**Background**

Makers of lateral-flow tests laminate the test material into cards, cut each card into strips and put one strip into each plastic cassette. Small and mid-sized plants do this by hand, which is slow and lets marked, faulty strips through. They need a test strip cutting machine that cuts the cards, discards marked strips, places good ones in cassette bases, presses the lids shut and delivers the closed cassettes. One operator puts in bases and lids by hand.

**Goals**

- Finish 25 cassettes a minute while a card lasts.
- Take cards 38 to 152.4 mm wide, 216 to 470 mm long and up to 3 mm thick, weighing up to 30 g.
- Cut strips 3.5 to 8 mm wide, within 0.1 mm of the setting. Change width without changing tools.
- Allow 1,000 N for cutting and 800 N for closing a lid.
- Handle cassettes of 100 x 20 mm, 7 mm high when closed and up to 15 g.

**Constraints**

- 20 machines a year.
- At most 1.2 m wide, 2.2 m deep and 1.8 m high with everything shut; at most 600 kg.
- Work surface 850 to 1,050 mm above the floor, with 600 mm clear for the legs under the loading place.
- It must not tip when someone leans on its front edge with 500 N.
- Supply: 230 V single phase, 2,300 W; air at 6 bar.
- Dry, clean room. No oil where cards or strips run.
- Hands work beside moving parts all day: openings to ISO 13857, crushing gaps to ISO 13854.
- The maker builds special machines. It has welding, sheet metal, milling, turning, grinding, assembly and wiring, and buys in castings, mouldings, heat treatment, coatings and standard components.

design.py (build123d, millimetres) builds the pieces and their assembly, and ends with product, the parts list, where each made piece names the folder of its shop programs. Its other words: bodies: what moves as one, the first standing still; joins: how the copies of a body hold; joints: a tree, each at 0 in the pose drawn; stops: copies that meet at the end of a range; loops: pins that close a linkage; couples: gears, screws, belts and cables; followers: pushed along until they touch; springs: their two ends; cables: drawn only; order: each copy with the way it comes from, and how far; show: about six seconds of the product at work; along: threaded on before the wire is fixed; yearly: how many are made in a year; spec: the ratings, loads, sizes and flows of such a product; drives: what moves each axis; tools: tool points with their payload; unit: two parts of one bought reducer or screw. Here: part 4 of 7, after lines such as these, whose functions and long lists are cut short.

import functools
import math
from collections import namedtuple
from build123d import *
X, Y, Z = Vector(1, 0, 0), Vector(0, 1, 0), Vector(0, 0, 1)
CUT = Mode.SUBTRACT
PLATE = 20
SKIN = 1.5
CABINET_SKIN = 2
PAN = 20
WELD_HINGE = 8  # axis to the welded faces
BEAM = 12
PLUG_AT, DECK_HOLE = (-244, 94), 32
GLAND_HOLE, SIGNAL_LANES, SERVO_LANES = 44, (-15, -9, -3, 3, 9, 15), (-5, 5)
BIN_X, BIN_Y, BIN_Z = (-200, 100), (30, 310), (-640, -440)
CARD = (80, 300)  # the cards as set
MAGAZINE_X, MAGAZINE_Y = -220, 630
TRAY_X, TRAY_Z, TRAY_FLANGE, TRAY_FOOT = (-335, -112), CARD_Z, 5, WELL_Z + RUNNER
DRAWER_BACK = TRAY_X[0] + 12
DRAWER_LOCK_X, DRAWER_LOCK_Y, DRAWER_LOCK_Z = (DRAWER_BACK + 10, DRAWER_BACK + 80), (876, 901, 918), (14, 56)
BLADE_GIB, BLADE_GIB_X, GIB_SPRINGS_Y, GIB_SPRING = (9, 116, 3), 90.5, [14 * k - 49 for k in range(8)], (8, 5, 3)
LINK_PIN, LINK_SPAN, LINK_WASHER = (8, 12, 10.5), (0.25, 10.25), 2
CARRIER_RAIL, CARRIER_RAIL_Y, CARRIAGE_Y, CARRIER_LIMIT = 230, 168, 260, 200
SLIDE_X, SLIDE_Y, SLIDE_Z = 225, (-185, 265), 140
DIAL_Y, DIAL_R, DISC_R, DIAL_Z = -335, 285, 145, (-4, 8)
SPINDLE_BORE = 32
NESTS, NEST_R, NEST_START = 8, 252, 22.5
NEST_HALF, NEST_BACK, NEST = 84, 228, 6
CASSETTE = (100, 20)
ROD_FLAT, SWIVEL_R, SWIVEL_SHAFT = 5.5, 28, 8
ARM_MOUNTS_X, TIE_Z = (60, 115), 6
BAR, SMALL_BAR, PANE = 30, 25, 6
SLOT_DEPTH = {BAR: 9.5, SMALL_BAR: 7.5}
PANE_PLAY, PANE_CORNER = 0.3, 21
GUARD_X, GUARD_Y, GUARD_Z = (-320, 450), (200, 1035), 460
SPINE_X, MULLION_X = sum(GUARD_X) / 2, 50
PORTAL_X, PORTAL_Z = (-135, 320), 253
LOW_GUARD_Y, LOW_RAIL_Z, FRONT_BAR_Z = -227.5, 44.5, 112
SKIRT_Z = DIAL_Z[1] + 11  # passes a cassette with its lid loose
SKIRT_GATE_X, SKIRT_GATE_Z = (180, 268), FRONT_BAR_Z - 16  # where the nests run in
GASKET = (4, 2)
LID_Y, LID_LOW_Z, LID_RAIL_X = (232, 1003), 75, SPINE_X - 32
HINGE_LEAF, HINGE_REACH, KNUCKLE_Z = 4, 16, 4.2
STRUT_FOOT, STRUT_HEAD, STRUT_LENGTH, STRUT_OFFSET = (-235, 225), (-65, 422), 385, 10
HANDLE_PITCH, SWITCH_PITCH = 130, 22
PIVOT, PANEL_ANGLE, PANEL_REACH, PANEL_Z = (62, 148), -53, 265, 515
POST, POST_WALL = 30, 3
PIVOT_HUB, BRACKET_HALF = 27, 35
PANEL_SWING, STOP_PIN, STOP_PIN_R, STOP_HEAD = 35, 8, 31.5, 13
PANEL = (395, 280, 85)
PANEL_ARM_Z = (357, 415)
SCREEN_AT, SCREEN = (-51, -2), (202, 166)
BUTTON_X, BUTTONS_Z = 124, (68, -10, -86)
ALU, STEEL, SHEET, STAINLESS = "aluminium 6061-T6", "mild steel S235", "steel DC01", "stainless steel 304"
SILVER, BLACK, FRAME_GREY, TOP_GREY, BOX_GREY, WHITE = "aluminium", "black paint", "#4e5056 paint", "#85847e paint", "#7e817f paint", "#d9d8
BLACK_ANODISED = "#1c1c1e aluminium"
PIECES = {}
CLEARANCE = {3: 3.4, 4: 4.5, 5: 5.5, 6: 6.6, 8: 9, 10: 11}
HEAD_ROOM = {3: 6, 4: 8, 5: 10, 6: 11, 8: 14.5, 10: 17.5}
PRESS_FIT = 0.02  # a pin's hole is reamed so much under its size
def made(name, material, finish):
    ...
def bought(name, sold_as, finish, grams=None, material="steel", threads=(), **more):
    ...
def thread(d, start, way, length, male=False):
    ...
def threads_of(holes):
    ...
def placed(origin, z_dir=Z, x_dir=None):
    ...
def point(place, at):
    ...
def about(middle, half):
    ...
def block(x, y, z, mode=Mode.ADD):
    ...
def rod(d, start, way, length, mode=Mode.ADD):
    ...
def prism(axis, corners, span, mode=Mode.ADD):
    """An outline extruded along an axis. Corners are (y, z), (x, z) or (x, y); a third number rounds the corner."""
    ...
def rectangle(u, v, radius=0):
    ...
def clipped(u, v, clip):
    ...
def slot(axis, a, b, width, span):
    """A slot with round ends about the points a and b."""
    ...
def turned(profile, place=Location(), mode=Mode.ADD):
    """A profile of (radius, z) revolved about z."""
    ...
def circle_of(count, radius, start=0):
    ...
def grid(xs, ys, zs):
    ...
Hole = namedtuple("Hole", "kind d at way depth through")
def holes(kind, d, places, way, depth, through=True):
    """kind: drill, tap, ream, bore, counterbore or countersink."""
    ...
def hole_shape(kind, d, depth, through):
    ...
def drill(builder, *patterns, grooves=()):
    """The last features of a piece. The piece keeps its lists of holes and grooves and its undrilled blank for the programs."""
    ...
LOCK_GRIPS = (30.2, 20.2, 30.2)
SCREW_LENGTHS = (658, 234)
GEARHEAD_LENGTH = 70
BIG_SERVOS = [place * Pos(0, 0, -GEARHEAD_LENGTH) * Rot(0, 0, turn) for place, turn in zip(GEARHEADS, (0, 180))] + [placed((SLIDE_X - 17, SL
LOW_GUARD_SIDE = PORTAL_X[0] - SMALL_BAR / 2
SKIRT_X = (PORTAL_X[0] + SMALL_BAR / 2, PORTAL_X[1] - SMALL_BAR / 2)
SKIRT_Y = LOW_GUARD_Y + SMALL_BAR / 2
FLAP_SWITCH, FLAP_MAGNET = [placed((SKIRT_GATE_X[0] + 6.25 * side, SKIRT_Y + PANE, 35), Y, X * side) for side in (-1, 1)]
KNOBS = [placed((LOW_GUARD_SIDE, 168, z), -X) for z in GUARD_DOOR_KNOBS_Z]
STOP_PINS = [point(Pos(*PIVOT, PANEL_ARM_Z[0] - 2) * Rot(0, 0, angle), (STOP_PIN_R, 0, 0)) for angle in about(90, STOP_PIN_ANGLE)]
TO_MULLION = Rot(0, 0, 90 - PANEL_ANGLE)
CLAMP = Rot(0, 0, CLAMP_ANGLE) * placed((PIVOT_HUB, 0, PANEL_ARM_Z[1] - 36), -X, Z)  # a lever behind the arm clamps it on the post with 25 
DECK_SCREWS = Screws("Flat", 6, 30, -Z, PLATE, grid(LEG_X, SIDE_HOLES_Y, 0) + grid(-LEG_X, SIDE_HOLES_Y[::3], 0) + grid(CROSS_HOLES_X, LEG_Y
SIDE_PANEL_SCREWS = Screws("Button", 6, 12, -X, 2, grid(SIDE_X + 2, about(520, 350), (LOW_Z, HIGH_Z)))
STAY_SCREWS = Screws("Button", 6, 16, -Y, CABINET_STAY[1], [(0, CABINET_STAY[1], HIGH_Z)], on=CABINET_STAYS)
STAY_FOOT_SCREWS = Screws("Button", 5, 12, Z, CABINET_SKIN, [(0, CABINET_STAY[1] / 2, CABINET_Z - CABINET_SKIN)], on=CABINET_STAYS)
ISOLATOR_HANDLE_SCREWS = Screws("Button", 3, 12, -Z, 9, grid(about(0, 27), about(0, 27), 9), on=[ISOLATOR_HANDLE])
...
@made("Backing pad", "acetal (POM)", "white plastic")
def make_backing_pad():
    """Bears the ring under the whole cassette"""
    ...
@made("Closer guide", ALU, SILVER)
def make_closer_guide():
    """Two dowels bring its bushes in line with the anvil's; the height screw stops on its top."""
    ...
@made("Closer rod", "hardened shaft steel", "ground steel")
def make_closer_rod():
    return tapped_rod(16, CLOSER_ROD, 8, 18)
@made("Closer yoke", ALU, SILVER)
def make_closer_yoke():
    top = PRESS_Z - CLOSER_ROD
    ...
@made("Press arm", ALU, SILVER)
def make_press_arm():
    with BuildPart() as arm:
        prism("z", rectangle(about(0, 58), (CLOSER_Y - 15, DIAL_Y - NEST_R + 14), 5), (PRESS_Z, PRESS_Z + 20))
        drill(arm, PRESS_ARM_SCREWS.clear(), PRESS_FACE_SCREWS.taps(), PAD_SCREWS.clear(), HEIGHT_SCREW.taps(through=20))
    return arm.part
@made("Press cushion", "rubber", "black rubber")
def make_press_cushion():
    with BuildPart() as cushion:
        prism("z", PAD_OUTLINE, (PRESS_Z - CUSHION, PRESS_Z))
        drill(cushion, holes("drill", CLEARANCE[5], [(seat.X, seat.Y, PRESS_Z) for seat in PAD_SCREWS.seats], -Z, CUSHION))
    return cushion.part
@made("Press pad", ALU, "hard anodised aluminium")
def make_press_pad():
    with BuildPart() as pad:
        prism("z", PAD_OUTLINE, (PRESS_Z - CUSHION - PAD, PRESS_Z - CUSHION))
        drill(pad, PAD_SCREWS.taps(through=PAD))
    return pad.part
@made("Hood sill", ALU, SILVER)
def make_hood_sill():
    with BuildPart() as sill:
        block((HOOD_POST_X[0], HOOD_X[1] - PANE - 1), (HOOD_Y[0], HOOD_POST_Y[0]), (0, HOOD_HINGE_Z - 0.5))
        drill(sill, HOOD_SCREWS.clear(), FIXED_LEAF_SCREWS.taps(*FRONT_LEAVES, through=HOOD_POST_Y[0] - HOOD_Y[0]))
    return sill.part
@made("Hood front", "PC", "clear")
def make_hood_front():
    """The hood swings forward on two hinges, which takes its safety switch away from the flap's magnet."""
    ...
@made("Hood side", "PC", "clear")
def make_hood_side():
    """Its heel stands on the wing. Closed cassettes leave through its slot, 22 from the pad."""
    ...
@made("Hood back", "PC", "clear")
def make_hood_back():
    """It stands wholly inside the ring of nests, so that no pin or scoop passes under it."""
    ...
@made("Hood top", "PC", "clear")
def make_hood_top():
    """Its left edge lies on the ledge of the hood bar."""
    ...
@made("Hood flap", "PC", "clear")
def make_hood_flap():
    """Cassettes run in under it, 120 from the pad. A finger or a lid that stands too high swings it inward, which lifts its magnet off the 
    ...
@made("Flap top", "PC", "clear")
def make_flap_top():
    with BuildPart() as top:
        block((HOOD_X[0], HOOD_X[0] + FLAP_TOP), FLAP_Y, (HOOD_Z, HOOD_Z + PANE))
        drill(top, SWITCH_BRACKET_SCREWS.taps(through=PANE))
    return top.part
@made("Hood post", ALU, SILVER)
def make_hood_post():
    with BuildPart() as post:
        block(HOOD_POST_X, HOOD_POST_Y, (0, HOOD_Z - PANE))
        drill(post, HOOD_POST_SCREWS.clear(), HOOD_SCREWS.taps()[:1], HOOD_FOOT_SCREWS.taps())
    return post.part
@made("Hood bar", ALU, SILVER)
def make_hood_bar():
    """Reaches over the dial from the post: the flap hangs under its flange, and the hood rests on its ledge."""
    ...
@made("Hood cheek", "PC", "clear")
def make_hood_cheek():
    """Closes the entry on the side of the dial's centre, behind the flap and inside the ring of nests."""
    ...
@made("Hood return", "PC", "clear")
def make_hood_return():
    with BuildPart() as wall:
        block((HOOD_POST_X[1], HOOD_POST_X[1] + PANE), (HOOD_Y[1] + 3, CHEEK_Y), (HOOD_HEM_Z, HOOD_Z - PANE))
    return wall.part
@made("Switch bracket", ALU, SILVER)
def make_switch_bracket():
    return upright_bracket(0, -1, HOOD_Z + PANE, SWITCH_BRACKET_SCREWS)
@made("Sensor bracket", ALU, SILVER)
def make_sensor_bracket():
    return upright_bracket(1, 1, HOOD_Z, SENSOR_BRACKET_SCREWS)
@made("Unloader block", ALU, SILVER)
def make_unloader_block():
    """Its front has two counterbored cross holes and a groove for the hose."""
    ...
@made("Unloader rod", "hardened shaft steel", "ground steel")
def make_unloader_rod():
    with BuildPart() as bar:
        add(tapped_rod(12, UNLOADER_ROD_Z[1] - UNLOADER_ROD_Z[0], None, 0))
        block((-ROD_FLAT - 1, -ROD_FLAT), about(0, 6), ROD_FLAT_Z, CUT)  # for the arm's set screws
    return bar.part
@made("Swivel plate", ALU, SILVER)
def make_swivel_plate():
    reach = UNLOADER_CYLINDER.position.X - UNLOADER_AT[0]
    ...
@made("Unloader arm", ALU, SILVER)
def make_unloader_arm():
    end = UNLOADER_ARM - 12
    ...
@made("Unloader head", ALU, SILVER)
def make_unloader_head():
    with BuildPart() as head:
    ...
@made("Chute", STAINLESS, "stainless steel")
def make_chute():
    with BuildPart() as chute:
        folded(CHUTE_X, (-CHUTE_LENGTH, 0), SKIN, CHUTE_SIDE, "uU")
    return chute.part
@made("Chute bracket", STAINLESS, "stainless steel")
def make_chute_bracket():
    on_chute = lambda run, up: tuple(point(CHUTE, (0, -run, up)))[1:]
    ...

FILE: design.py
# ---- Guards


def bar_section(size):
    """Outline of the slotted profile: four slots of 6.2 round a core bore of 5."""
    h, core, wide = size / 2, size / 2 - SLOT_DEPTH[size], size / 2.5 - 4
    side = [(h - 1.2, h), (3.1, h), (3.1, h - 2), (wide, h - 2), (wide, wide + 1.6), (core - 1.6, core)]
    side += [(-u, v) for u, v in side[::-1]]
    return [turn for k in range(4) for turn in [[(u, v), (-v, u), (-u, -v), (v, -u)][k] for u, v in side]]


def bar(size, span, tapped, *patterns):
    """tapped: the ends (0, 1) that take a core screw."""
    with BuildPart() as profile:
        prism("z", bar_section(size), span)
        rod(5, (0, 0, span[0]), Z, span[1] - span[0], CUT)
        drill(profile, [Hole("tap", 6, Vector(0, 0, span[end]), Z * (1 - 2 * end), 20, True) for end in tapped], *[pattern.clear() for pattern in patterns])
    return profile.part


PROFILE = "aluminium 6063-T6"


@made("Corner post", PROFILE, "#c9cacf aluminium")
def make_corner_post():
    return bar(BAR, (0, GUARD_Z - H), [1], POST_SCREWS, STRUT_ARM_SCREWS)


@made("Front header", PROFILE, "#c9cacf aluminium")
def make_front_header():
    return bar(BAR, (0, END_RAIL), [0, 1], HEADER_SCREWS, SPINE_SCREWS[0])


@made("Rear header", PROFILE, "#c9cacf aluminium")
def make_rear_header():
    return bar(BAR, (0, END_RAIL), [0, 1], HEADER_SCREWS, SPINE_SCREWS[1])


@made("Rear rail", PROFILE, "#c9cacf aluminium")
def make_rear_rail():
    return bar(BAR, (0, END_RAIL), [0, 1], REAR_RAIL_SCREWS, REAR_MULLION_SCREW)


@made("Left foot rail", PROFILE, "#c9cacf aluminium")
def make_left_foot_rail():
    return bar(BAR, (0, FOOT_RAILS[0]), [0, 1], FRONT_RAIL_SCREWS[0])


@made("Right foot rail", PROFILE, "#c9cacf aluminium")
def make_right_foot_rail():
    return bar(BAR, (0, FOOT_RAILS[1]), [0, 1], FRONT_RAIL_SCREWS[1])


@made("Left portal post", PROFILE, "#c9cacf aluminium")
def make_left_portal_post():
    return bar(BAR, (0, PORTAL_Z - H), [1], PORTAL_SCREWS[0], PORTAL_RAIL_SCREWS)


@made("Right portal post", PROFILE, "#c9cacf aluminium")
def make_right_portal_post():
    return bar(BAR, (0, PORTAL_Z - H), [1], PORTAL_SCREWS[1], PORTAL_RAIL_SCREWS)


@made("Lintel", PROFILE, "#c9cacf aluminium")
def make_lintel():
    return bar(BAR, (0, PORTAL_X[1] - PORTAL_X[0] - BAR), [0, 1], LINTEL_SCREW)


@made("Front mullion", PROFILE, "#c9cacf aluminium")
def make_front_mullion():
    return bar(BAR, (0, GUARD_Z - PORTAL_Z - BAR), [0, 1], PIVOT_BRACKET_SCREWS)


@made("Rear mullion", PROFILE, "#c9cacf aluminium")
def make_rear_mullion():
    return bar(BAR, (0, GUARD_Z - BAR - H), [0, 1])


@made("Spine", PROFILE, "#c9cacf aluminium")
def make_spine():
    return bar(BAR, (0, SPINE), [0, 1])


@made("Front sill", PROFILE, "#c9cacf aluminium")
def make_front_sill():
    return bar(BAR, (0, SILL_Y[0][1] - SILL_Y[0][0]), [], SILL_SCREWS[0])


@made("Rear sill", PROFILE, "#c9cacf aluminium")
def make_rear_sill():
    return bar(BAR, (0, SILL_Y[1][1] - SILL_Y[1][0]), [], SILL_SCREWS[1])


@made("Long sill", PROFILE, "#c9cacf aluminium")
def make_long_sill():
    return bar(BAR, (0, SPINE), [], SILL_SCREWS[2])


@made("Lid rail", PROFILE, "#c9cacf aluminium")
def make_lid_rail():
    return bar(BAR, (0, LID_RAIL), [0, 1])


@made("Lid rib", PROFILE, "#c9cacf aluminium")
def make_lid_rib():
    return bar(BAR, (0, LID_RAIL_X - GUARD_X[0] - BAR), [0, 1], STRUT_LUG_SCREWS)


@made("Lid post", PROFILE, "#c9cacf aluminium")
def make_lid_post():
    return bar(BAR, (0, GUARD_Z - LID_LOW_Z - BAR), [0, 1])


@made("Low side rail", PROFILE, "#c9cacf aluminium")
def make_low_side_rail():
    return bar(SMALL_BAR, (0, GUARD_Y[0] - H - LOW_GUARD_Y - SMALL_BAR / 2), [0, 1])


@made("Low front rail", PROFILE, "#c9cacf aluminium")
def make_low_front_rail():
    return bar(SMALL_BAR, (0, PORTAL_X[1] - PORTAL_X[0] - SMALL_BAR), [0, 1])


@made("Left low post", PROFILE, "#c9cacf aluminium")
def make_left_low_post():
    return bar(SMALL_BAR, (LOW_RAIL_Z - SMALL_BAR / 2, PORTAL_Z - SMALL_BAR / 2), [1], LOW_RAIL_SCREWS, FRONT_BAR_SCREWS[0])


@made("Right low post", PROFILE, "#c9cacf aluminium")
def make_right_low_post():
    return bar(SMALL_BAR, (0, PORTAL_Z - SMALL_BAR / 2), [1], LOW_RAIL_SCREWS, FRONT_BAR_SCREWS[1])


def pane(axis, middle, u, v, size=BAR):
    """A pane between profiles whose middles lie at u and v; it reaches the floors of their slots."""
    inset = size / 2 - SLOT_DEPTH[size] + PANE_PLAY
    prism(axis, clipped((u[0] + inset, u[1] - inset), (v[0] + inset, v[1] - inset), PANE_CORNER), about(middle, PANE / 2))


def notches(y, side, screw_x):
    """Room for a strut's arm and for the head of the foot rail's screw."""
    prism("y", rectangle(about(GUARD_X[side], 99), about(STRUT_FOOT[1], 15), 4), about(y, PANE), CUT)
    prism("y", rectangle(about(screw_x, 8), (0, BAR - 4), 4), about(y, PANE), CUT)


def front_pane(side):
    """It runs round the portal, which holds the low guard."""
    way, inset = 1 - 2 * side, H - SLOT_DEPTH[BAR] + PANE_PLAY
    outer, inner, portal = GUARD_X[side] + way * inset, MULLION_X - way * inset, PORTAL_X[side] - way * (H + 1.5)
    low, high, lintel, c = H + inset, GUARD_Z - inset, PORTAL_Z + H + 1.5, PANE_CORNER
    with BuildPart() as sheet:
        prism("y", [(outer, low + c), (outer + way * c, low), (portal, low), (portal, lintel, 4), (inner, lintel), (inner, high - c), (inner - way * c, high), (outer + way * c, high), (outer, high - c)], about(GUARD_Y[0], PANE / 2))
        notches(GUARD_Y[0], side, (GUARD_X[side] + PORTAL_X[side]) / 2)
    return sheet.part


@made("Front left pane", "PC", "clear")
def make_front_left_pane():
    return front_pane(0)


@made("Front right pane", "PC", "clear")
def make_front_right_pane():
    return front_pane(1)


@made("Rear left pane", "PC", "clear")
def make_rear_left_pane():
    with BuildPart() as sheet:
        pane("y", GUARD_Y[1], (GUARD_X[0], MULLION_X), (H, GUARD_Z))
        notches(GUARD_Y[1], 0, SPINE_X - REAR_SCREWS_X)
        drill(sheet, holes("drill", PANE_HOLE, [PANE_GROMMETS[0].position], Y, PANE))
    return sheet.part


@made("Rear right pane", "PC", "clear")
def make_rear_right_pane():
    with BuildPart() as sheet:
        pane("y", GUARD_Y[1], (MULLION_X, GUARD_X[1]), (H, GUARD_Z))
        notches(GUARD_Y[1], 1, SPINE_X + REAR_SCREWS_X)
    return sheet.part


@made("Lid top pane", "PC", "clear")
def make_lid_top_pane():
    with BuildPart() as sheet:
        pane("z", GUARD_Z, (GUARD_X[0], LID_RAIL_X), LID_Y)
    return sheet.part


@made("Lid side pane", "PC", "clear")
def make_lid_side_pane():
    with BuildPart() as sheet:
        pane("x", GUARD_X[0], LID_Y, (LID_LOW_Z, GUARD_Z))
    return sheet.part


LOW_Y = (LOW_GUARD_Y, GUARD_Y[0] - 0.5)


@made("Low top pane", "PC", "clear")
def make_low_top_pane():
    with BuildPart() as sheet:
        pane("z", PORTAL_Z, PORTAL_X, LOW_Y, SMALL_BAR)
        drill(sheet, holes("drill", PANE_HOLE, [PANE_GROMMETS[1].position], -Z, PANE))
    return sheet.part


@made("Low front pane", "PC", "clear")
def make_low_front_pane():
    with BuildPart() as sheet:
        pane("y", LOW_GUARD_Y, PORTAL_X, (FRONT_BAR_Z, PORTAL_Z), SMALL_BAR)
    return sheet.part


@made("Low side pane", "PC", "clear")
def make_low_side_pane():
    with BuildPart() as sheet:
        pane("x", PORTAL_X[1], LOW_Y, (LOW_RAIL_Z, PORTAL_Z), SMALL_BAR)
    return sheet.part


@made("Front skirt", "PC", "clear")
def make_front_skirt():
    left, right, top, (start, rim) = SKIRT_X[0] + 1, SKIRT_X[1] - 1, FRONT_BAR_Z + SMALL_BAR / 2, SKIRT_GATE_X
    with BuildPart() as skirt:
        prism("y", [(left, DIAL_Z[1] + 2), (start, DIAL_Z[1] + 2), (start, SKIRT_GATE_Z, 3.2), (rim, SKIRT_GATE_Z, 3.2), (rim, 1), (right, 1), (right, top), (left, top)], (SKIRT_Y, SKIRT_Y + PANE))
        drill(skirt, SKIRT_SCREWS.clear(0, 1, 2), SKIRT_LEAF_SCREW.clear(0), holes("tap", 5, [FLAP_SWITCH.position], -Y, PANE))
    return skirt.part


@made("Skirt flap", "PC", "clear")
def make_skirt_flap():
    """Gives way to a finger that the dial carries in, and stops the dial"""
    with BuildPart() as flap:
        prism("y", rectangle((SKIRT_GATE_X[0] + 1, SKIRT_GATE_X[1] - 1), (SKIRT_Z, SKIRT_GATE_Z - 0.2), 3), (SKIRT_Y, SKIRT_Y + PANE))
        drill(flap, DOOR_LEAF_SCREWS.clear(2), holes("tap", 5, [FLAP_MAGNET.position], -Y, PANE))
    return flap.part


SIDE_SKIRT = (SKIRT_Y + PANE + 1, GUARD_Y[0] - H - 1, LOW_RAIL_Z + SMALL_BAR / 2)


@made("Right skirt", "PC", "clear")
def make_right_skirt():
    front, back, top = SIDE_SKIRT
    with BuildPart() as skirt:
        block((SKIRT_X[1] - PANE, SKIRT_X[1]), (front, back), (1, top))
        drill(skirt, SKIRT_SCREWS.clear(6, 7, 8))
    return skirt.part


@made("Left skirt", "PC", "clear")
def make_left_skirt():
    """Cassettes run out under its front end; beside the carrier it closes on the deck"""
    (front, back, top), rim, low = SIDE_SKIRT, -64, 1
    with BuildPart() as skirt:
        prism("x", [(front, SKIRT_Z), (rim, SKIRT_Z, 4), (rim, low), (back, low), (back, top), (front, top)], (SKIRT_X[0], SKIRT_X[0] + PANE))
        drill(skirt, SKIRT_SCREWS.clear(3, 4, 5))
    return skirt.part


@made("Guard door", "PC", "clear")
def make_guard_door():
    gap = SMALL_BAR / 2 + 1.5
    with BuildPart() as door:
        prism("x", rectangle((LOW_GUARD_Y + HINGE_REACH + 1.5, GUARD_Y[0] - H - 2), (LOW_RAIL_Z + gap, PORTAL_Z - gap), 2), (LOW_GUARD_SIDE, LOW_GUARD_SIDE + PANE))
        drill(door, DOOR_LEAF_SCREWS.clear(0, 1), holes("drill", CLEARANCE[5], [place.position for place in KNOBS], X, PANE))
    return door.part


@made("Strut arm", ALU, SILVER)
def make_strut_arm():
    eye = STRUT_FOOT[0] - GUARD_X[0] - H
    with BuildPart() as arm:
        prism("y", [(0, -23), (eye + 12, -23), (eye + 12, STRUT_OFFSET), (eye - 12, STRUT_OFFSET), (eye - 12, 0), (0, 0)], about(0, 13))
        drill(arm, holes("tap", 6, [(0, 0, -H)], X, 17, False), holes("tap", 6, [(eye, 0, STRUT_OFFSET)], -Z, 13, False))
    return arm.part


@made("Strut lug", ALU, SILVER)
def make_strut_lug():
    eye = STRUT_HEAD[1] - GUARD_Z + H
    with BuildPart() as lug:
        prism("x", [(-H, 0), (-H, eye - 9), (8 - H, eye - 9), (8 - H, -10), (H, -10), (H, 0)], about(0, 9))
        drill(lug, holes("tap", 6, [(0, 0, 0)], -Z, 10), holes("tap", 6, [(0, 8 - H, eye)], -Y, 8))
    return lug.part


@made("Guard foot", ALU, SILVER)
def make_guard_foot():
    with BuildPart() as foot:
        prism("y", [(0, 0), (30, 0), (30, HINGE_LEAF), (HINGE_LEAF, HINGE_LEAF), (HINGE_LEAF, 55), (0, 55)], about(0, 12))
        drill(foot, GUARD_FOOT_SCREWS.clear(), GUARD_FOOT_BOLTS.clear())
    return foot.part


# ---- Operator panel

PIVOT_Z = (295, 490)


@made("Pivot bracket", ALU, SILVER)
def make_pivot_bracket():
    with BuildPart() as bracket:
        prism("z", clipped(about(PIVOT[0], BRACKET_HALF), (PIVOT[1] - 25, GUARD_Y[0] - H), 3), (PIVOT_Z[0], PANEL_ARM_Z[0] - 2))
        drill(bracket, PIVOT_BRACKET_SCREWS.taps(0), PIVOT_SET_SCREWS.taps(through=14), holes("ream", STOP_PIN - PRESS_FIT, STOP_PINS, -Z, 19, False), holes("bore", POST + 0.05, [(*PIVOT, PANEL_ARM_Z[0] - 2)], -Z, 60))
    return bracket.part


@made("Pivot post", STAINLESS, "chrome")
def make_pivot_post():
    with BuildPart() as post:
        rod(POST, (0, 0, PIVOT_Z[0]), Z, PIVOT_Z[1] - PIVOT_Z[0])
        rod(POST - 2 * POST_WALL, (0, 0, PIVOT_Z[0]), Z, PIVOT_Z[1] - PIVOT_Z[0], CUT)
    return post.part


@made("Panel arm", ALU, BLACK_ANODISED)
def make_panel_arm():
    low, high = PANEL_ARM_Z
    with BuildPart() as arm:
        rod(2 * PIVOT_HUB, (0, 0, low), Z, high - low)
        prism("z", [(0, -22), (60, -15, 30), (PANEL_REACH + 20, -15, 3), (PANEL_REACH + 20, 15, 3), (60, 15, 30), (0, 22)], (low, high))
        fillet(arm.edges().filter_by(Axis.Z).filter_by_position(Axis.X, 10, 25), 10.5)
        with Locations(TO_MULLION):
            block((PIVOT_HUB - 1, PIVOT_HUB + 1), about(0, 10), (low, high), CUT)  # seat of the stop screw
        block((70, PANEL_REACH + 20), about(0, 24), (low, high - 26), CUT)
        drill(arm, PANEL_ARM_SCREWS.clear(), holes("bore", POST + 0.1, [(0, 0, high)], -Z, high - low), SWING_STOP.taps(through=15), holes("tap", 8, [point(CLAMP, -5 * Z)], point(CLAMP, Z) - CLAMP.position, 21))
    return arm.part


@made("Panel face", "aluminium 5052-H32", "#e4e4e6 paint")
def make_panel_face():
    with BuildPart() as face:
        prism("z", rectangle(about(0, PANEL[0] / 2), about(0, PANEL[1] / 2), 10), (-3, 0))
        prism("z", rectangle(about(SCREEN_AT[0], SCREEN[0] / 2 - 13), about(SCREEN_AT[1], SCREEN[1] / 2 - 8), 2), (-3, 0), CUT)
        drill(face, FACE_SCREWS.clear(), SCREEN_SCREWS.clear(), holes("drill", 22.3, grid(BUTTON_X, BUTTONS_Z, 0), -Z, 3))
    return face.part


# ---- Bought units, drawn to their catalogue sizes


def ring(bore, outer, span, mode=Mode.ADD):
    turned([(bore / 2, span[0]), (outer / 2, span[0]), (outer / 2, span[1]), (bore / 2, span[1])], mode=mode)


def plain_ring(bore, outer, span):
    with BuildPart() as piece:
        ring(bore, outer, span)
    return piece.part


def plain_rod(d, span):
    with BuildPart() as piece:
        rod(d, (0, 0, span[0]), Z, span[1] - span[0])
    return piece.part


def turned_piece(profile):
    with BuildPart() as piece:
        turned(profile)
    return piece.part


def hexagon(across_flats, span):
    prism("z", circle_of(6, across_flats / math.sqrt(3)), span)


def plain_nut(d, across_flats, span):
    with BuildPart() as nut:
        hexagon(across_flats, span)
        rod(d, (0, 0, span[0]), Z, span[1] - span[0], CUT)
    return nut.part


def bore_out(*patterns):
    """Holes in a bought piece."""
    add([placed(hole.at, hole.way) * hole_shape(hole.kind, hole.d, round(hole.depth, 3), True) for group in patterns for hole in group], mode=CUT)


def unit(name, sold_as, finish, grams, build, material="steel", threads=(), **more):
    """Lists a bought piece whose function serves several sizes or colours."""
    return bought(name, sold_as, finish, grams, material, threads, **more)(build)

def standard(name, sold_as, build):
    PIECES[name] = {"bought": sold_as}
    return functools.cache(build)


@bought("Levelling foot", "levelling foot M16 x 80, steel base 80, 800 kg", "brass", 420, threads=[thread(16, (0, 0, 35), Z, 80, True)])
def make_levelling_foot():
    with BuildPart() as foot:
        turned([(0, 0), (40, 0), (40, 5), (37, 8), (15, 22), (10, 26), (8, 26), (8, 115), (0, 115)])
        hexagon(24, (26, 35))
    return foot.part


make_foot_nut = standard("Foot nut", "ISO4032 M16", lambda: plain_nut(16, 24, (0, 14.8)))
make_door_nut = standard("Door nut", "ISO4032 M5", lambda: plain_nut(5, 8, (0, 4.7)))
make_nest_pin = unit("Nest pin", "hardened dowel pin 4 m6 x 12 with a cone tip", "ground steel", 1, lambda: turned_piece([(0, 0), (2, 0), (2, 9.5), (0.7, 12), (0, 12)]), "hardened steel")
make_jack_nut = standard("Jack nut", "ISO4032 M8", lambda: plain_nut(8, 13, (0, 6.8)))
make_tail_pin = unit("Tail pin", "screw-in locating pin 8 x 44 with a taper tip, stud M5 x 8", "ground steel", 18, lambda: turned_piece([(0, -8), (2.5, -8), (2.5, 0), (4, 0), (4, 38), (2, 44), (0, 44)]), threads=[thread(5, (0, 0, 0), -Z, 8, True)])
make_nest_dowel = standard("Nest dowel", "ISO2338 6x12", lambda: plain_rod(6, (0, 12)))
make_finger_axle = standard("Finger axle", "ISO2338 4x45", lambda: plain_rod(4, (0, 45)))
make_cross_rod = standard("Cross rod", "ISO2338 3x18", lambda: plain_rod(3, (0, 18)))
make_ring_dowel = standard("Ring dowel", "ISO2338 6x24", lambda: plain_rod(6, (0, 24)))
make_closer_dowel = standard("Closer dowel", "ISO2338 6x50", lambda: plain_rod(6, (0, 50)))
make_track_dowel = standard("Track dowel", "ISO2338 5x24", lambda: plain_rod(5, (0, 24)))
make_bracket_dowel = standard("Bracket dowel", "ISO2338 5x16", lambda: plain_rod(5, (0, 16)))
make_shear_dowel = standard("Shear dowel", "ISO2338 8x32", lambda: plain_rod(8, (0, 32)))
make_beam_dowel = standard("Beam dowel", "ISO2338 10x24", lambda: plain_rod(10, (0, 24)))
make_link_washer = unit("Link washer", "large washer ISO 7093, 8.4 x 24 x 2", "zinc steel", 6, lambda: plain_ring(8.4, 24, (0, LINK_WASHER)))
make_crank_bearing_inner = standard("Crank bearing inner", "BEARING 6005", lambda: plain_ring(25, 32, (0, 12)))
make_crank_bearing_outer = standard("Crank bearing outer", "BEARING 6005", lambda: plain_ring(32.2, 47, (0, 12)))
make_end_bearing_inner = standard("End bearing inner", "BEARING 608", lambda: plain_ring(8, 12.5, (0, 7)))
make_end_bearing_outer = standard("End bearing outer", "BEARING 608", lambda: plain_ring(12.7, 22, (0, 7)))
make_thrust_bearing_inner = unit("Thrust bearing inner", "double row angular ball bearing 3200-2RS, 10 x 30 x 14", "ground steel", 14, lambda: plain_ring(10, 18, (0, 14)))
make_thrust_bearing_outer = unit("Thrust bearing outer", "double row angular ball bearing 3200-2RS, 10 x 30 x 14", "ground steel", 37, lambda: plain_ring(18.2, 30, (0, 14)))
make_needle_bearing = unit("Needle bearing", "drawn cup needle bearing HK1210, 12 x 16 x 10, greased", "ground steel", 5, lambda: plain_ring(12.03, 16, LINK_SPAN))
make_link_pin = unit("Link pin", "needle bearing inner ring IR 8 x 12 x 10.5, 60 HRC", "ground steel", 6, lambda: plain_ring(LINK_PIN[0] + 0.03, LINK_PIN[1], (0, LINK_PIN[2])), "hardened steel")
make_stop_pin = unit("Stop pin", "hardened dowel pin 8 x 32", "ground steel", 13, lambda: plain_rod(STOP_PIN, (-18, 14)), "hardened steel")
make_locking_bush = unit("Locking bush", "keyless taper clamp bush 16 x 32 x 17, 80 N m", "steel", 70, lambda: plain_ring(16, SPINDLE_BORE + 0.03, (0, 17)))
make_sensor_nut = unit("Sensor nut", "lock nut M12 x 1", "chrome", 4, lambda: plain_nut(12, 17, (0, 4)), "brass", [thread(12, (0, 0, 0), Z, 4)])
make_plain_bush = unit("Plain bush", "sintered bronze bush 16 x 20 x 20", "bronze", 15, lambda: plain_ring(16.05, 20.03, (0, 20)), "bronze")
make_panel_spacer = unit("Panel spacer", "spacer sleeve 6.4 x 10 x 18.5", "zinc steel", 6, lambda: plain_ring(6.4, 10, (SKIN - PAN, 0)))
make_thrust_washer = unit("Thrust washer", "PTFE washer 30.5 x 46 x 2", "white plastic", 4, lambda: plain_ring(30.5, 46, (0, 2)), "PTFE")
make_wave_washer = unit("Wave washer", "wave spring washer 30.5 x 40, free height 3.2, 250 N at 2", "blackened steel", 4, lambda: plain_ring(30.5, 40, (0, 2)), "spring steel")
make_gib_spring = unit("Gib spring", "crest-to-crest wave spring 8 x 5, free height 5.6, 30 N at 3", "stainless steel", 0.3, lambda: plain_ring(GIB_SPRING[1], GIB_SPRING[0], (0, GIB_SPRING[2])), "stainless spring steel 301")
make_stop_disc = unit("Stop disc", "emergency stop legend disc 60", "yellow plastic", 3, lambda: plain_ring(22.3, 60, (0, 1)), "ABS")
make_lock_nut = unit("Lock nut", "lock nut M19 x 1", "zinc steel", 5, lambda: plain_nut(19, 24, (SKIN, SKIN + 3)), threads=[thread(19, (0, 0, SKIN), Z, 3)])
make_screw_lock_nut = unit("Screw lock nut", "precision lock nut M10 x 1", "blackened steel", 10, lambda: plain_nut(10, 16, (14, 22)), threads=[{**thread(10, (0, 0, 14), Z, 8), "pitch": 1}])


@bought("Drag screw", "clamping lever 63, stud M8 x 20 with a brass tip", BLACK, 70, "zinc", [thread(8, (0, 0, -8), Z, 19, True)])
def make_drag_screw():
    tip = PIVOT_HUB - POST / 2
    with BuildPart() as lever:
        turned([(0, -39), (6, -39), (8.75, -35), (8.75, -16), (6.75, -15), (6.75, -8), (4, -8), (4, tip), (0, tip)])
        prism("y", [(0, -22), (63, -39, 2), (63, -46, 2), (0, -35)], about(0, 5))
    return lever.part


@bought("Flanged bush", "sintered bronze flanged bush 12 x 16 x 20", "brass", 15, "bronze")
def make_flanged_bush():
    with BuildPart() as bush:
        turned([(6.025, -20), (8.015, -20), (8.015, 0), (10, 0), (10, 2), (6.025, 2)])
    return bush.part


def grommet(name, hole, wall, grams):
    def build():
        r = hole / 2
        with BuildPart() as sleeve:
            turned([(r - 2, -1.5), (r + 1, -1.5), (r + 1, 0), (r, 0), (r, wall), (r + 2, wall), (r + 2, wall + 1.5), (r - 2, wall + 1.5)])
        return sleeve.part
    return unit(name, f"rubber grommet for a hole of {hole} in {wall} mm", "black rubber", grams, build, "rubber")


def cable_entry(name, lanes):
    """Seals a hole of the cabinet and grips each cable. lanes: (place, diameter)"""
    def build():
        r = GLAND_HOLE / 2
        with BuildPart() as entry:
            turned([(0, -1.5), (r + 1, -1.5), (r + 1, 0), (r + 0.04, 0), (r + 0.04, CABINET_SKIN), (r + 2, CABINET_SKIN), (r + 2, 6), (0, 6)])
            for x, d in lanes:
                rod(d, (x, 0, -1.5), Z, 7.5, CUT)
        return entry.part
    return unit(name, f"rubber cable entry grommet {GLAND_HOLE}, IP54 with strain relief, for cables of {', '.join(str(d) for _, d in lanes)}", "black rubber", 14, build, "rubber")


make_cabinet_grommet = cable_entry("Cabinet grommet", [(x, 5) for x in SIGNAL_LANES])
make_motor_grommet = cable_entry("Motor grommet", list(zip(SERVO_LANES, (7, 6))))
make_mains_grommet = cable_entry("Mains grommet", [(0, 9)])
make_valve_grommet = cable_entry("Valve grommet", [(x, 5) for x in SERVO_LANES])
make_deck_grommet = grommet("Deck grommet", DECK_HOLE, PLATE, 5)
make_wing_grommet = grommet("Wing grommet", 14, PLATE, 2)
make_beam_grommet = grommet("Beam grommet", 14, BEAM, 2)
make_pane_grommet = grommet("Pane grommet", PANE_HOLE, PANE, 1)
make_case_grommet = grommet("Case grommet", 22, 3, 1)
make_deck_plug = unit("Deck plug", f"rubber push-in plug for a hole of {DECK_HOLE}", "black rubber", 8, lambda: turned_piece([(12, -12), (15.5, -12), (DECK_HOLE / 2 + 0.6, -8), (DECK_HOLE / 2 + 0.6, 0), (18, 0), (17, 2), (0, 2.5), (0, 0), (12, 0)]), "rubber")


def gasket(name, axis, face, outward, opening, arm=None):
    """The black strip round a pane, on its outer face. opening: the corners of the frame's opening; arm: where a strut's arm breaks it."""
    def build():
        (width, thick), plane = GASKET, {"x": Plane.YZ.offset(face), "y": Plane.XZ.offset(-face), "z": Plane.XY.offset(face)}[axis]
        with BuildPart() as strip:
            with BuildSketch(plane):
                Polygon(*[corner[:2] for corner in opening], align=None)
                offset(amount=-width, kind=Kind.INTERSECTION, mode=CUT)
                if arm:
                    with Locations((arm, STRUT_FOOT[1])):
                        Rectangle(3 * BAR, BAR, mode=CUT)
            extrude(amount=thick, dir=outward)
        return strip.part
    length = sum(math.dist(a[:2], b[:2]) for a, b in zip(opening, opening[1:] + opening[:1]))
    return unit(name, f"self-adhesive EPDM glazing strip {GASKET[0]} x {GASKET[1]}, {length:.0f} long", "black rubber", round(length / 100), build, "rubber")


def between(middles, size=BAR):
    return middles[0] + size / 2, middles[1] - size / 2


def front_gasket(name, side):
    way = 1 - 2 * side
    outer, inner, portal = GUARD_X[side] + way * H, MULLION_X - way * H, PORTAL_X[side] - way * H
    corners = [(outer, BAR), (portal, BAR), (portal, PORTAL_Z + H), (inner, PORTAL_Z + H), (inner, GUARD_Z - H), (outer, GUARD_Z - H)]
    return gasket(name, "y", GUARD_Y[0] - PANE / 2, -Y, corners[::way], GUARD_X[side])


LOW_OPENING = (SKIRT_Y, GUARD_Y[0] - H)
make_front_left_gasket, make_front_right_gasket = front_gasket("Front left gasket", 0), front_gasket("Front right gasket", 1)
make_rear_left_gasket = gasket("Rear left gasket", "y", GUARD_Y[1] + PANE / 2, Y, rectangle(between((GUARD_X[0], MULLION_X)), between((H, GUARD_Z))), GUARD_X[0])
make_rear_right_gasket = gasket("Rear right gasket", "y", GUARD_Y[1] + PANE / 2, Y, rectangle(between((MULLION_X, GUARD_X[1])), between((H, GUARD_Z))), GUARD_X[1])
make_lid_top_gasket = gasket("Lid top gasket", "z", GUARD_Z + PANE / 2, Z, rectangle(between((GUARD_X[0], LID_RAIL_X)), between(LID_Y)))
make_lid_side_gasket = gasket("Lid side gasket", "x", GUARD_X[0] - PANE / 2, -X, rectangle(between(LID_Y), between((LID_LOW_Z, GUARD_Z))))
make_low_top_gasket = gasket("Low top gasket", "z", PORTAL_Z + PANE / 2, Z, rectangle(SKIRT_X, LOW_OPENING))
make_low_front_gasket = gasket("Low front gasket", "y", LOW_GUARD_Y - PANE / 2, -Y, rectangle(SKIRT_X, between((FRONT_BAR_Z, PORTAL_Z), SMALL_BAR)))
make_low_side_gasket = gasket("Low side gasket", "x", PORTAL_X[1] + PANE / 2, X, rectangle(LOW_OPENING, between((LOW_RAIL_Z, PORTAL_Z), SMALL_BAR)))


@bought("Tie mount", "self-adhesive cable tie mount 14 x 9 with its tie", "white plastic", 1, "PA6")
def make_tie_mount():
    with BuildPart() as mount:
        block(about(0, 7), about(0, 4.5), (0, 3))
        rod(7.5, (-1.5, 0, TIE_Z), X, 3)
        rod(5, (-1.5, 0, TIE_Z), X, 3, CUT)
    return mount.part


@bought("Slot nut", "slot nut M5 for slot 6", "zinc steel", 4, threads=[thread(5, (0, 0, -2), -Z, 4)])
def make_slot_nut():
    with BuildPart() as nut:
        block(about(0, 4.5), about(0, 8), (-6, -2))
        rod(5, (0, 0, 0), -Z, 6, CUT)
    return nut.part


@bought("Shoulder screw", "shoulder screw ISO 7379, 8 x 12, M6 x 11, with locking patch", "blackened steel", 12, threads=[thread(6, (0, 0, 0), -Z, 11, True)])
def make_shoulder_screw():
    with BuildPart() as screw:
        turned([(0, -11), (3, -11), (3, 0), (3.99, 0), (3.99, 12), (6.5, 12), (6.5, 17.5), (0, 17.5)])
        prism("z", circle_of(6, 2.3), (14.5, 17.5), CUT)
    return screw.part


def corner_cube(size):
    h = size / 2
    with BuildPart() as corner:
        Box(size, size, size)
        chamfer(corner.edges(), 0.8)
        for way in (X, Y, Z):
            rod(HEAD_ROOM[6], way * -h, way, size - CUBE_FLOOR, CUT)
            rod(CLEARANCE[6], way * -h, way, size, CUT)
    return corner.part


make_cube = unit("Cube", "corner cube connector 30, three-way", "#b5b6ba aluminium", 52, lambda: corner_cube(BAR), "aluminium")
make_small_cube = unit("Small cube", "corner cube connector 25, three-way", "#b5b6ba aluminium", 27, lambda: corner_cube(SMALL_BAR), "aluminium")


@bought("Hinge pin half", "weld-on hinge 12 x 100", BLACK, 55)
def make_hinge_pin_half():
    with BuildPart() as half:
        turned([(0, -50), (4, -50), (6, -47), (6, 0), (3, 0), (3, 35), (0, 35)])
        block((0, WELD_HINGE), about(0, 2), (-47, -0.5))
    return half.part


@bought("Hinge eye half", "weld-on hinge 12 x 100", BLACK, 40)
def make_hinge_eye_half():
    with BuildPart() as half:
        turned([(3.05, 0), (6, 0), (6, 47), (4, 50), (0, 50), (0, 36), (3.05, 36)])
        block(about(0, 2), (-WELD_HINGE, -4), (0.5, 47))
    return half.part


def hinge_leaf(side):
    with BuildPart() as leaf:
        prism("z", rectangle(sorted((side * 4.2, side * 27)), about(0, 25), 2), (0, HINGE_LEAF))
        for start, length in ((-25, 12), (13, 12)) if side > 0 else ((-12.9, 25.8),):
            rod(8, (0, start, KNUCKLE_Z), Y, length)
            block((0, side * 7), (start, start + length), (1, HINGE_LEAF))
        rod(4 if side > 0 else 4.1, (0, -25, KNUCKLE_Z), Y, 50, Mode.ADD if side > 0 else CUT)
        rod(CLEARANCE[5], (side * HINGE_REACH, 0, 0), Z, HINGE_LEAF, CUT)
    return leaf.part


make_fixed_leaf = unit("Fixed leaf", "profile hinge 54 x 50, bright", "chrome", 32, lambda: hinge_leaf(1), "zinc")
make_lid_leaf = unit("Lid leaf", "profile hinge 54 x 50, bright", "chrome", 30, lambda: hinge_leaf(-1), "zinc")
make_post_leaf = unit("Post leaf", "profile hinge 54 x 50, black", BLACK, 32, lambda: hinge_leaf(1), "zinc")
make_door_leaf = unit("Door leaf", "profile hinge 54 x 50, black", BLACK, 30, lambda: hinge_leaf(-1), "zinc")


def lock_barrel(grip):
    with BuildPart() as barrel:
        turned([(6.55, -4), (13, -4), (16, -1.5), (16, 0), (9.5, 0), (9.5, grip - 0.2), (6.55, grip - 0.2)])
    return barrel.part


def lock_plug(grip):
    with BuildPart() as plug:
        turned([(0, -5), (9, -5), (9, -4.1), (6.5, -4.1), (6.5, grip), (0, grip)])
        block(about(0, 3), about(0, 3), (grip, grip + 2))
        block(about(0, 1), about(0, 6), (-5, -3), CUT)
        rod(4, (0, 0, grip + 2), -Z, 10, CUT)
    return plug.part


make_door_lock = unit("Door lock", "quarter-turn lock 19 x 30", BLACK, 40, lambda: lock_barrel(LOCK_GRIPS[0]), "zinc", [thread(19, (0, 0, 0), Z, 30, True)])
make_door_lock_plug = unit("Door lock plug", "quarter-turn lock 19 x 30", "chrome", 25, lambda: lock_plug(LOCK_GRIPS[0]), "zinc", [thread(4, (0, 0, LOCK_GRIPS[0] + 2), -Z, 10)])
make_hatch_lock = unit("Hatch lock", "quarter-turn lock 19 x 20", BLACK, 30, lambda: lock_barrel(LOCK_GRIPS[1]), "zinc", [thread(19, (0, 0, 0), Z, 20, True)])
make_hatch_lock_plug = unit("Hatch lock plug", "quarter-turn lock 19 x 20", "chrome", 18, lambda: lock_plug(LOCK_GRIPS[1]), "zinc", [thread(4, (0, 0, LOCK_GRIPS[1] + 2), -Z, 10)])


@bought("Lock cam", "lock cam 40 x 2", "zinc steel", 11)
def make_lock_cam():
    with BuildPart() as cam:
        prism("z", rectangle((-8, 40), about(0, 8), 5), (0, 2))
        block(about(0, 3.03), about(0, 3.03), (0, 2), CUT)
    return cam.part


STRUT = "gas spring 8/18, stroke 150, length 385, 150 N, eyes"


def strut_eye():
    ring(8.05, 16, (1, 11))
    rod(9, (6, 0, 6), X, 17)


@bought("Strut rod", STRUT, "chrome", 85)
def make_strut_rod():
    with BuildPart() as piston:
        strut_eye()
        rod(8, (22, 0, 6), X, 178)
    return piston.part


@bought("Strut tube", STRUT, BLACK, 140)
def make_strut_tube():
    with BuildPart() as tube:
        strut_eye()
        rod(18, (22, 0, 6), X, 188)
        rod(8.1, (30, 0, 6), X, 180, CUT)
    return tube.part


@bought("Handle", "bridge handle 130", "black plastic", 55, "PA6")
def make_handle():
    half = HANDLE_PITCH / 2
    with BuildPart() as handle:
        prism("y", [(-half - 10, 0), (-half + 8, 0), (-half + 8, 16, 4), (-half + 20, 29, 6), (half - 20, 29, 6), (half - 8, 16, 4), (half - 8, 0), (half + 10, 0), (half + 10, 17, 6), (half - 14, 40, 10), (-half + 14, 40, 10), (-half - 10, 17, 6)], about(0, 10))
        bore_out(HANDLE_SCREWS.clear())
    return handle.part


PULL_THREADS = holes("tap", 4, grid(about(0, 45), 0, 0), Z, 10)


@bought("Drawer pull", "wire pull 8 x 90", "chrome", 55, threads=threads_of(PULL_THREADS))
def make_drawer_pull():
    with BuildPart() as pull:
        with BuildLine() as path:
            FilletPolyline((-45, 0, 0), (-45, 0, 28), (45, 0, 28), (45, 0, 0), radius=10)
        with BuildSketch(Plane.XY):
            with Locations((-45, 0)):
                Circle(4)
        sweep(path=path.line)
        bore_out(PULL_THREADS)
    return pull.part


@bought("Clamp lever", "clamping lever M5 x 20", "red plastic", 25, "zinc", [thread(5, (0, 0, 0), -Z, 20, True)])
def make_clamp_lever():
    with BuildPart() as lever:
        turned([(0, -20), (2.5, -20), (2.5, 0), (5, 0), (5, 5), (6.5, 6), (6.5, 22), (4, 25), (0, 25)])
        prism("x", [(0, 14), (42, 27, 2), (42, 33, 2), (0, 23)], about(0, 4))
    return lever.part


@bought("Chute knob", "knurled thumb screw M6 x 12", "black plastic", 12, threads=[thread(6, (0, 0, 0), -Z, 12, True)])
def make_chute_knob():
    with BuildPart() as knob:
        turned([(0, -12), (3, -12), (3, 0), (6.5, 0), (6.5, 6), (12, 6), (12, 14), (11, 15), (0, 15)])
    return knob.part


@bought("Guide knob", "knurled thumb screw M5 x 12", "red plastic", 8, threads=[thread(5, (0, 0, 0), -Z, 12, True)])
def make_guide_knob():
    with BuildPart() as knob:
        turned([(0, -12), (2.5, -12), (2.5, 0), (6, 0), (6, 6), (10, 6), (10, 13), (9, 14), (0, 14)])
    return knob.part


def stud_block(face):
    """It faces the steel head of a knob's screw."""
    with BuildPart() as case:
        block((face, face + 13), about(0, 9), (0, 26))
        rod(5, (0, 0, 0), -Z, 6)
    return case.part


STUD = [thread(5, (0, 0, 0), -Z, 6, True)]
make_door_catch = unit("Door catch", "magnetic catch 20 N for slot 6, stud M5", "black plastic", 15, lambda: stud_block(-3.75), "PA6", STUD)
make_door_switch = unit("Door switch", "fail-safe inductive switch 24 V, two channels, 4 mm, stud M5", "black plastic", 30, lambda: stud_block(-2.6), "PA6", STUD)
make_flap_switch = unit("Flap switch", "coded magnetic safety switch 24 V, two channels, holding force 3 N, stud M5", "black plastic", 30, lambda: stud_block(-3.75), "PA6", STUD)
make_flap_magnet = unit("Flap magnet", "coded magnet 13 x 18 x 26, stud M5", "black plastic", 15, lambda: stud_block(-3.75), "PA6", STUD)


@bought("Drawer lock", "electromagnetic guard lock 24 V 6 W, coded, two channels, holds 500 N, latches with 30 N when off", "black plastic", 300, "ABS")
def make_drawer_lock():
    with BuildPart() as lock:
        block(DRAWER_LOCK_X, DRAWER_LOCK_Y[:2], DRAWER_LOCK_Z)
        block((DRAWER_LOCK_X[1] - 45, DRAWER_LOCK_X[1]), DRAWER_LOCK_Y[1:], (0, 24))
        bore_out(DRAWER_LOCK_SCREWS.clear())
    return lock.part


@bought("Lock armature", "coded armature plate 21 x 40 x 10 for a guard lock", "zinc steel", 55)
def make_lock_armature():
    with BuildPart() as armature:
        block((DRAWER_BACK, DRAWER_LOCK_X[0]), about(ARMATURE_SCREWS.seats[0].Y, 10.5), about(sum(DRAWER_LOCK_Z) / 2, 20))
        bore_out(ARMATURE_SCREWS.clear())
    return armature.part


@bought("Door knob", "knob 20 with a brass bush M5", "black plastic", 8, "brass", [thread(5, (0, 0, 0), Z, 9)])
def make_door_knob():
    with BuildPart() as knob:
        turned([(0, 9), (2.5, 9), (2.5, 0), (7, 0), (7, 5), (10, 7), (10, 12), (7, 14), (0, 14)])
    return knob.part


def switch_case():
    with BuildPart() as case:
        prism("z", rectangle(about(0, 35), about(0, 12.5), 3), (0, 13))
        bore_out(LID_SWITCH_SCREWS.clear())
    return case.part


make_guard_switch = unit("Guard switch", "coded magnetic safety switch 24 V", "red plastic", 45, switch_case, "ABS")
make_hood_sensor = unit("Hood sensor", "coded magnetic safety switch 24 V, two channels, senses through its broad face up to 8", "red plastic", 45, switch_case, "ABS")
make_lid_magnet = unit("Lid magnet", "coded magnet 70 x 25 x 13", "red plastic", 35, switch_case, "ABS")


@bought("Earth lug", "crimp ring terminal M6 for 2.5 mm2 with a captive toothed washer", "tin", 3, "copper")
def make_earth_lug():
    with BuildPart() as lug:
        rod(12, (0, 0, 0), Z, EARTH_SCREW.grip)
        block(about(0, 2), (0, 19), (0, 1))
        rod(5, (0, 8, 3), Y, 11)
        rod(6.4, (0, 0, 0), Z, EARTH_SCREW.grip, CUT)
    return lug.part


@bought("Scrap bin", "polypropylene bin 296 x 276 x 200", "grey plastic", 800, "PP")
def make_scrap_bin():
    with BuildPart() as scrap:
        prism("z", rectangle((BIN_X[0] + 2, BIN_X[1] - 2), (BIN_Y[0] + 2, BIN_Y[1] - 2), 15), BIN_Z)
        prism("z", rectangle((BIN_X[0] + 5, BIN_X[1] - 5), (BIN_Y[0] + 5, BIN_Y[1] - 5), 12), (BIN_Z[0] + 3, BIN_Z[1]), CUT)
    return scrap.part


@bought("Card stack", "laminated test cards", "white plastic", 400, "PS", prop=True)
def make_card_stack():
    with BuildPart() as stack:
        block(about(MAGAZINE_X, CARD[0] / 2), about(MAGAZINE_Y, CARD[1] / 2), (TRAY_Z, TRAY_Z + 16))
    return stack.part


def cassette(closed):
    with BuildPart() as shell:
        prism("z", rectangle(about(0, CASSETTE[0] / 2), about(NEST_R, CASSETTE[1] / 2), 3), (NEST, NEST + (7 if closed else 5)))
        top = shell.part.bounding_box().max.Z
        slot("z", (-12 if closed else -38, NEST_R), (12 if closed else 38, NEST_R), 6.5, (top - 1, top))
        if closed:
            rod(7, (32, NEST_R, top), -Z, 1.5, CUT)
    return shell.part


make_cassette = unit("Cassette", "test cassette", "white plastic", 8, lambda: cassette(True), "PS", prop=True)
make_cassette_base = unit("Cassette base", "test cassette base", "white plastic", 5, lambda: cassette(False), "PS", prop=True)

# Guides and screws. Rail: width, height, carriage's height, gap, width, length, holes across, holes along, thread, its depth.
RAILS = {12: (12, 8, 13, 3, 27, 45.4, 20, 20, 3, 3.5), 15: (15, 15, 28, 4.3, 34, 61.4, 26, 26, 4, 5)}


def rail_section(size, length, play, mode):
    w, h = RAILS[size][0] / 2 + play, RAILS[size][1]
    side = [(w, -play), (w, 0.45 * h), (w - 1, 0.58 * h), (w - 1, 0.68 * h), (w, 0.8 * h), (w, h + play)]
    prism("y", side + [(-u, v) for u, v in side[::-1]], about(0, length / 2), mode)


def rail(size, length, pattern):
    with BuildPart() as bar_rail:
        rail_section(size, length, 0, Mode.ADD)
        bore_out(pattern.clear())
    return bar_rail.part


def carriage_threads(size):
    _, _, top, _, _, _, across, along, d, depth = RAILS[size]
    return holes("tap", d, grid(about(0, across / 2), about(0, along / 2), top), -Z, depth)


def carriage(size):
    _, _, top, gap, width, length, *_ = RAILS[size]
    with BuildPart() as runner:
        block(about(0, width / 2), about(0, 0.32 * length), (gap, top))
        block(about(0, width / 2 - 0.4), about(0, length / 2), (gap, top - 0.5))  # end caps with wipers
        rail_section(size, length, 0.05, CUT)
        bore_out(carriage_threads(size))
    return runner.part


PUSHER_GUIDE, CARRIER_GUIDE = "profile rail and carriage 15, standard, 640 long, 11.4 kN", "profile rail and carriage miniature 12, long block, 230 long, 3.72 kN, 36 N m in yaw"
make_pusher_rail = unit("Pusher rail", PUSHER_GUIDE, "ground steel", 930, lambda: rail(15, 640, PUSHER_RAIL_SCREWS))
make_pusher_carriage = unit("Pusher carriage", PUSHER_GUIDE, "ground steel", 180, lambda: carriage(15), threads=threads_of(carriage_threads(15)))
make_carrier_rail = unit("Carrier rail", CARRIER_GUIDE, "ground steel", 150, lambda: rail(12, CARRIER_RAIL, CARRIER_RAIL_SCREWS))
make_carrier_carriage = unit("Carrier carriage", CARRIER_GUIDE, "ground steel", 54, lambda: carriage(12), threads=threads_of(carriage_threads(12)))


def ball_screw(length):
    with BuildPart() as screw:
        turned([(0, -length - 9), (4.003, -length - 9), (4.003, -length), (6, -length), (6, 0), (5, 0), (5, 26), (4, 26), (4, 46), (0, 46)])
    return screw.part


def ball_nut():
    with BuildPart() as nut:
        turned([(6.05, -30), (12, -30), (12, 0), (20, 0), (20, 10), (6.05, 10)])
        block(about(0, 20), about(0, 15), (-30, 10), Mode.INTERSECT)
        bore_out(NUT_SCREWS.clear())
    return nut.part


JOURNAL = [{**thread(10, (0, 0, 14), Z, 12, True), "pitch": 1}]
make_pusher_screw = unit("Pusher screw", "ball screw and nut 12 x 5, thread 658 long", "ground steel", 560, lambda: ball_screw(SCREW_LENGTHS[0]), threads=JOURNAL)
make_pusher_nut = unit("Pusher nut", "ball screw and nut 12 x 5, thread 658 long", "ground steel", 130, ball_nut)
make_carrier_screw = unit("Carrier screw", "ball screw and nut 12 x 10, thread 234 long", "ground steel", 220, lambda: ball_screw(SCREW_LENGTHS[1]), threads=JOURNAL)
make_carrier_nut = unit("Carrier nut", "ball screw and nut 12 x 10, thread 234 long", "ground steel", 130, ball_nut)


def coupling(outer, bores):
    with BuildPart() as clamp:
        r = outer / 2
        turned([(bores[0] / 2, 0), (r, 0), (r, 10), (r - 2, 10), (r - 2, 20), (r, 20), (r, 30), (bores[1] / 2, 30), (bores[1] / 2, 15), (bores[0] / 2, 15)])
    return clamp.part


make_coupling = unit("Coupling", "bellows clamp coupling 20 x 30, bores 8", SILVER, 18, lambda: coupling(20, (8, 8)), "aluminium")
make_rod_coupling = unit("Rod coupling", "double-disc clamp coupling 25 x 30, bores 8 and 12, takes 0.3 offset and 100 N along", SILVER, 30, lambda: coupling(25, (SWIVEL_SHAFT, 12)), "aluminium")

# Servo flange: pilot, its height, shaft, its length, bolt circle, screw, flange thickness
SERVOS = {40: (30, 2.5, 8, 25, 46, 4, 5), 60: (50, 3, 14, 30, 70, 5, 7)}


def servo(size, length):
    pilot, rise, shaft, _, bolts, d, flange = SERVOS[size]
    half = about(0, size / 2)
    with BuildPart() as motor:
        prism("z", rectangle(half, half, 2), (-flange, 0))
        prism("z", clipped(half, half, 0.31 * size), (-length, -flange))
        rod(pilot, (0, 0, 0), Z, rise)
        for z in (0.45 * length, length - 11):  # sockets for the motor and the encoder plugs
            block((size / 2, size / 2 + 10), about(0, 7), about(-z, 9))
        rod(0.5 * size + 0.6, (0, 0, -12), -Z, length - 40, CUT)
        rod(shaft + 0.1, (0, 0, rise), -Z, 20, CUT)
        bore_out(holes("drill", CLEARANCE[d], [(x, y, 0) for x, y in circle_of(4, bolts / 2, 45)], -Z, flange))
    return motor.part


def rotor(size, length):
    shaft, reach = SERVOS[size][2:4]
    with BuildPart() as turning:
        turned([(0, 28.1 - length), (size / 4, 28.1 - length), (size / 4, -12.1), (shaft / 2, -12.1), (shaft / 2, reach), (0, reach)])
    return turning.part


SERVO_NAMES = [f"AC servo motor 230 V {watts} W, {torque} N m, 3000 rpm, absolute encoder{more}" for watts, torque, more in ((100, 0.32, ""), (200, 0.64, ""), (200, 0.64, ", 24 V brake"), (400, 1.27, ", 24 V brake"))]
make_screw_motor = unit("Screw motor", SERVO_NAMES[0], BLACK, 400, lambda: servo(40, 85))
make_screw_rotor = unit("Screw rotor", SERVO_NAMES[0], "steel", 110, lambda: rotor(40, 85))
make_transfer_motor = unit("Transfer motor", SERVO_NAMES[1], BLACK, 700, lambda: servo(60, 80))
make_transfer_rotor = unit("Transfer rotor", SERVO_NAMES[1], "steel", 230, lambda: rotor(60, 80))
make_dial_motor = unit("Dial motor", SERVO_NAMES[2], BLACK, 950, lambda: servo(60, 100))
make_dial_rotor = unit("Dial rotor", SERVO_NAMES[2], "steel", 350, lambda: rotor(60, 100))
make_shear_motor = unit("Shear motor", SERVO_NAMES[3], BLACK, 1350, lambda: servo(60, 135))
make_shear_rotor = unit("Shear rotor", SERVO_NAMES[3], "steel", 450, lambda: rotor(60, 135))


def motor_threads(z):
    return holes("tap", 5, [(x, y, z) for x, y in circle_of(4, 35, 45)], Z, 11)


GEARHEAD_THREADS = holes("tap", 5, [(x, y, 0) for x, y in circle_of(4, 31, 45)], -Z, 13) + motor_threads(-GEARHEAD_LENGTH)


def gearhead():
    with BuildPart() as case:
        for span in ((-15, 0), (-GEARHEAD_LENGTH, 20 - GEARHEAD_LENGTH)):
            prism("z", rectangle(about(0, 35), about(0, 35), 6), span)
        rod(68, (0, 0, 0), -Z, GEARHEAD_LENGTH)
        rod(49.98, (0, 0, 0), Z, 5)
        turned([(0, -GEARHEAD_LENGTH), (25.01, -GEARHEAD_LENGTH), (25.01, -66), (12.1, -66), (12.1, -35), (20.1, -35), (20.1, -10), (8.05, -10), (8.05, 5), (0, 5)], mode=CUT)
        bore_out(GEARHEAD_THREADS)
    return case.part


def gearhead_input():
    with BuildPart() as hub:
        turned([(7, -64), (12, -64), (12, -35.5), (0, -35.5), (0, -39), (7, -39)])
    return hub.part


def gearhead_output(keyed):
    with BuildPart() as shaft:
        turned([(0, -34.9), (20, -34.9), (20, -10.1), (8, -10.1), (8, 39.5), (7.5, 40), (0, 40)])
        if keyed:
            block((5, 10), about(0, 2.48), (13, 38))  # key 5 x 5
    return shaft.part


SHEAR_GEARS, DIAL_GEARS = "planetary gearbox 70, 15:1, sealed, input clamp hub, keyed shaft 16", "strain wave gearbox 70, 30:1, rated 15 N m, sealed, input clamp hub, plain shaft 16"
make_shear_gearbox = unit("Shear gearbox", SHEAR_GEARS, SILVER, 1100, gearhead, threads=threads_of(GEARHEAD_THREADS))
make_shear_input = unit("Shear input", SHEAR_GEARS, "steel", 70, gearhead_input)
make_shear_output = unit("Shear output", SHEAR_GEARS, "steel", 320, lambda: gearhead_output(True))
make_dial_gearbox = unit("Dial gearbox", DIAL_GEARS, SILVER, 1100, gearhead, threads=threads_of(GEARHEAD_THREADS))
make_dial_input = unit("Dial input", DIAL_GEARS, "steel", 70, gearhead_input)
make_dial_output = unit("Dial output", DIAL_GEARS, "steel", 320, lambda: gearhead_output(False))

ROLLER_BEARING = "bolted crossed roller bearing 80 x 165 x 22, sealed, static 50.9 kN"
INNER_THREADS = holes("tap", 5, [(x, y, 22) for x, y in circle_of(10, 48.5)], -Z, 22)


@bought("Dial bearing outer", ROLLER_BEARING, "ground steel", 1479)
def make_dial_bearing_outer():
    with BuildPart() as outer:
        turned([(62.25, 0), (82.5, 0), (82.5, 22), (62.25, 22), (62.25, 17.2), (68.45, 11), (62.25, 4.8)])
        bore_out(BEARING_SCREWS.clear())
    return outer.part


@bought("Dial bearing inner", ROLLER_BEARING, "ground steel", 1121, threads=threads_of(INNER_THREADS))
def make_dial_bearing_inner():
    with BuildPart() as inner:
        turned([(40, 0), (61.75, 0), (61.75, 4.8), (62.15, 4.8), (68.35, 11), (62.15, 17.2), (61.75, 17.2), (61.75, 22), (40, 22)])
        bore_out(INNER_THREADS)
    return inner.part


SLIDE = "ball screw slide 60 x 33, lead 16, stroke 370, with motor bracket and clamp coupling"
SLIDE_AXIS = BIG_SERVOS[2].position
SLIDE_THREADS = holes("tap", 5, [seat - X * PLATE for seat in SLIDE_SCREWS.seats], -X, 6.5) + holes("tap", 5, [SLIDE_AXIS + Vector(x, 0, z) for x, z in circle_of(4, 35, 45)], -Y, 11)
SLIDER_THREADS = TRANSFER_ARM_SCREWS.taps()


@bought("Slide rail", SLIDE, BLACK, 3300, threads=threads_of(SLIDE_THREADS))
def make_slide_rail():
    with BuildPart() as body:
        block((SLIDE_X - 23, SLIDE_X), SLIDE_Y, about(SLIDE_Z, 30))
        block((SLIDE_X - 23, SLIDE_X - 7), SLIDE_Y, about(SLIDE_Z, 18.55), CUT)
        block((SLIDE_X - 32, SLIDE_X), (SLIDE_Y[0] - 14, SLIDE_Y[0]), about(SLIDE_Z, 30))
        block(about(SLIDE_AXIS.X, 30), (SLIDE_Y[1], SLIDE_AXIS.Y), about(SLIDE_Z, 30))
        block(about(SLIDE_AXIS.X, 30), (SLIDE_Y[1] + 20, SLIDE_AXIS.Y - 14), about(SLIDE_Z, 19), CUT)
        rod(50.02, SLIDE_AXIS, -Y, 4, CUT)
        rod(34, SLIDE_AXIS, -Y, 20, CUT)
        rod(10.05, SLIDE_AXIS, -Y, SLIDE_AXIS.Y - SLIDE_Y[0] + 10, CUT)
        bore_out(SLIDE_THREADS)
    return body.part
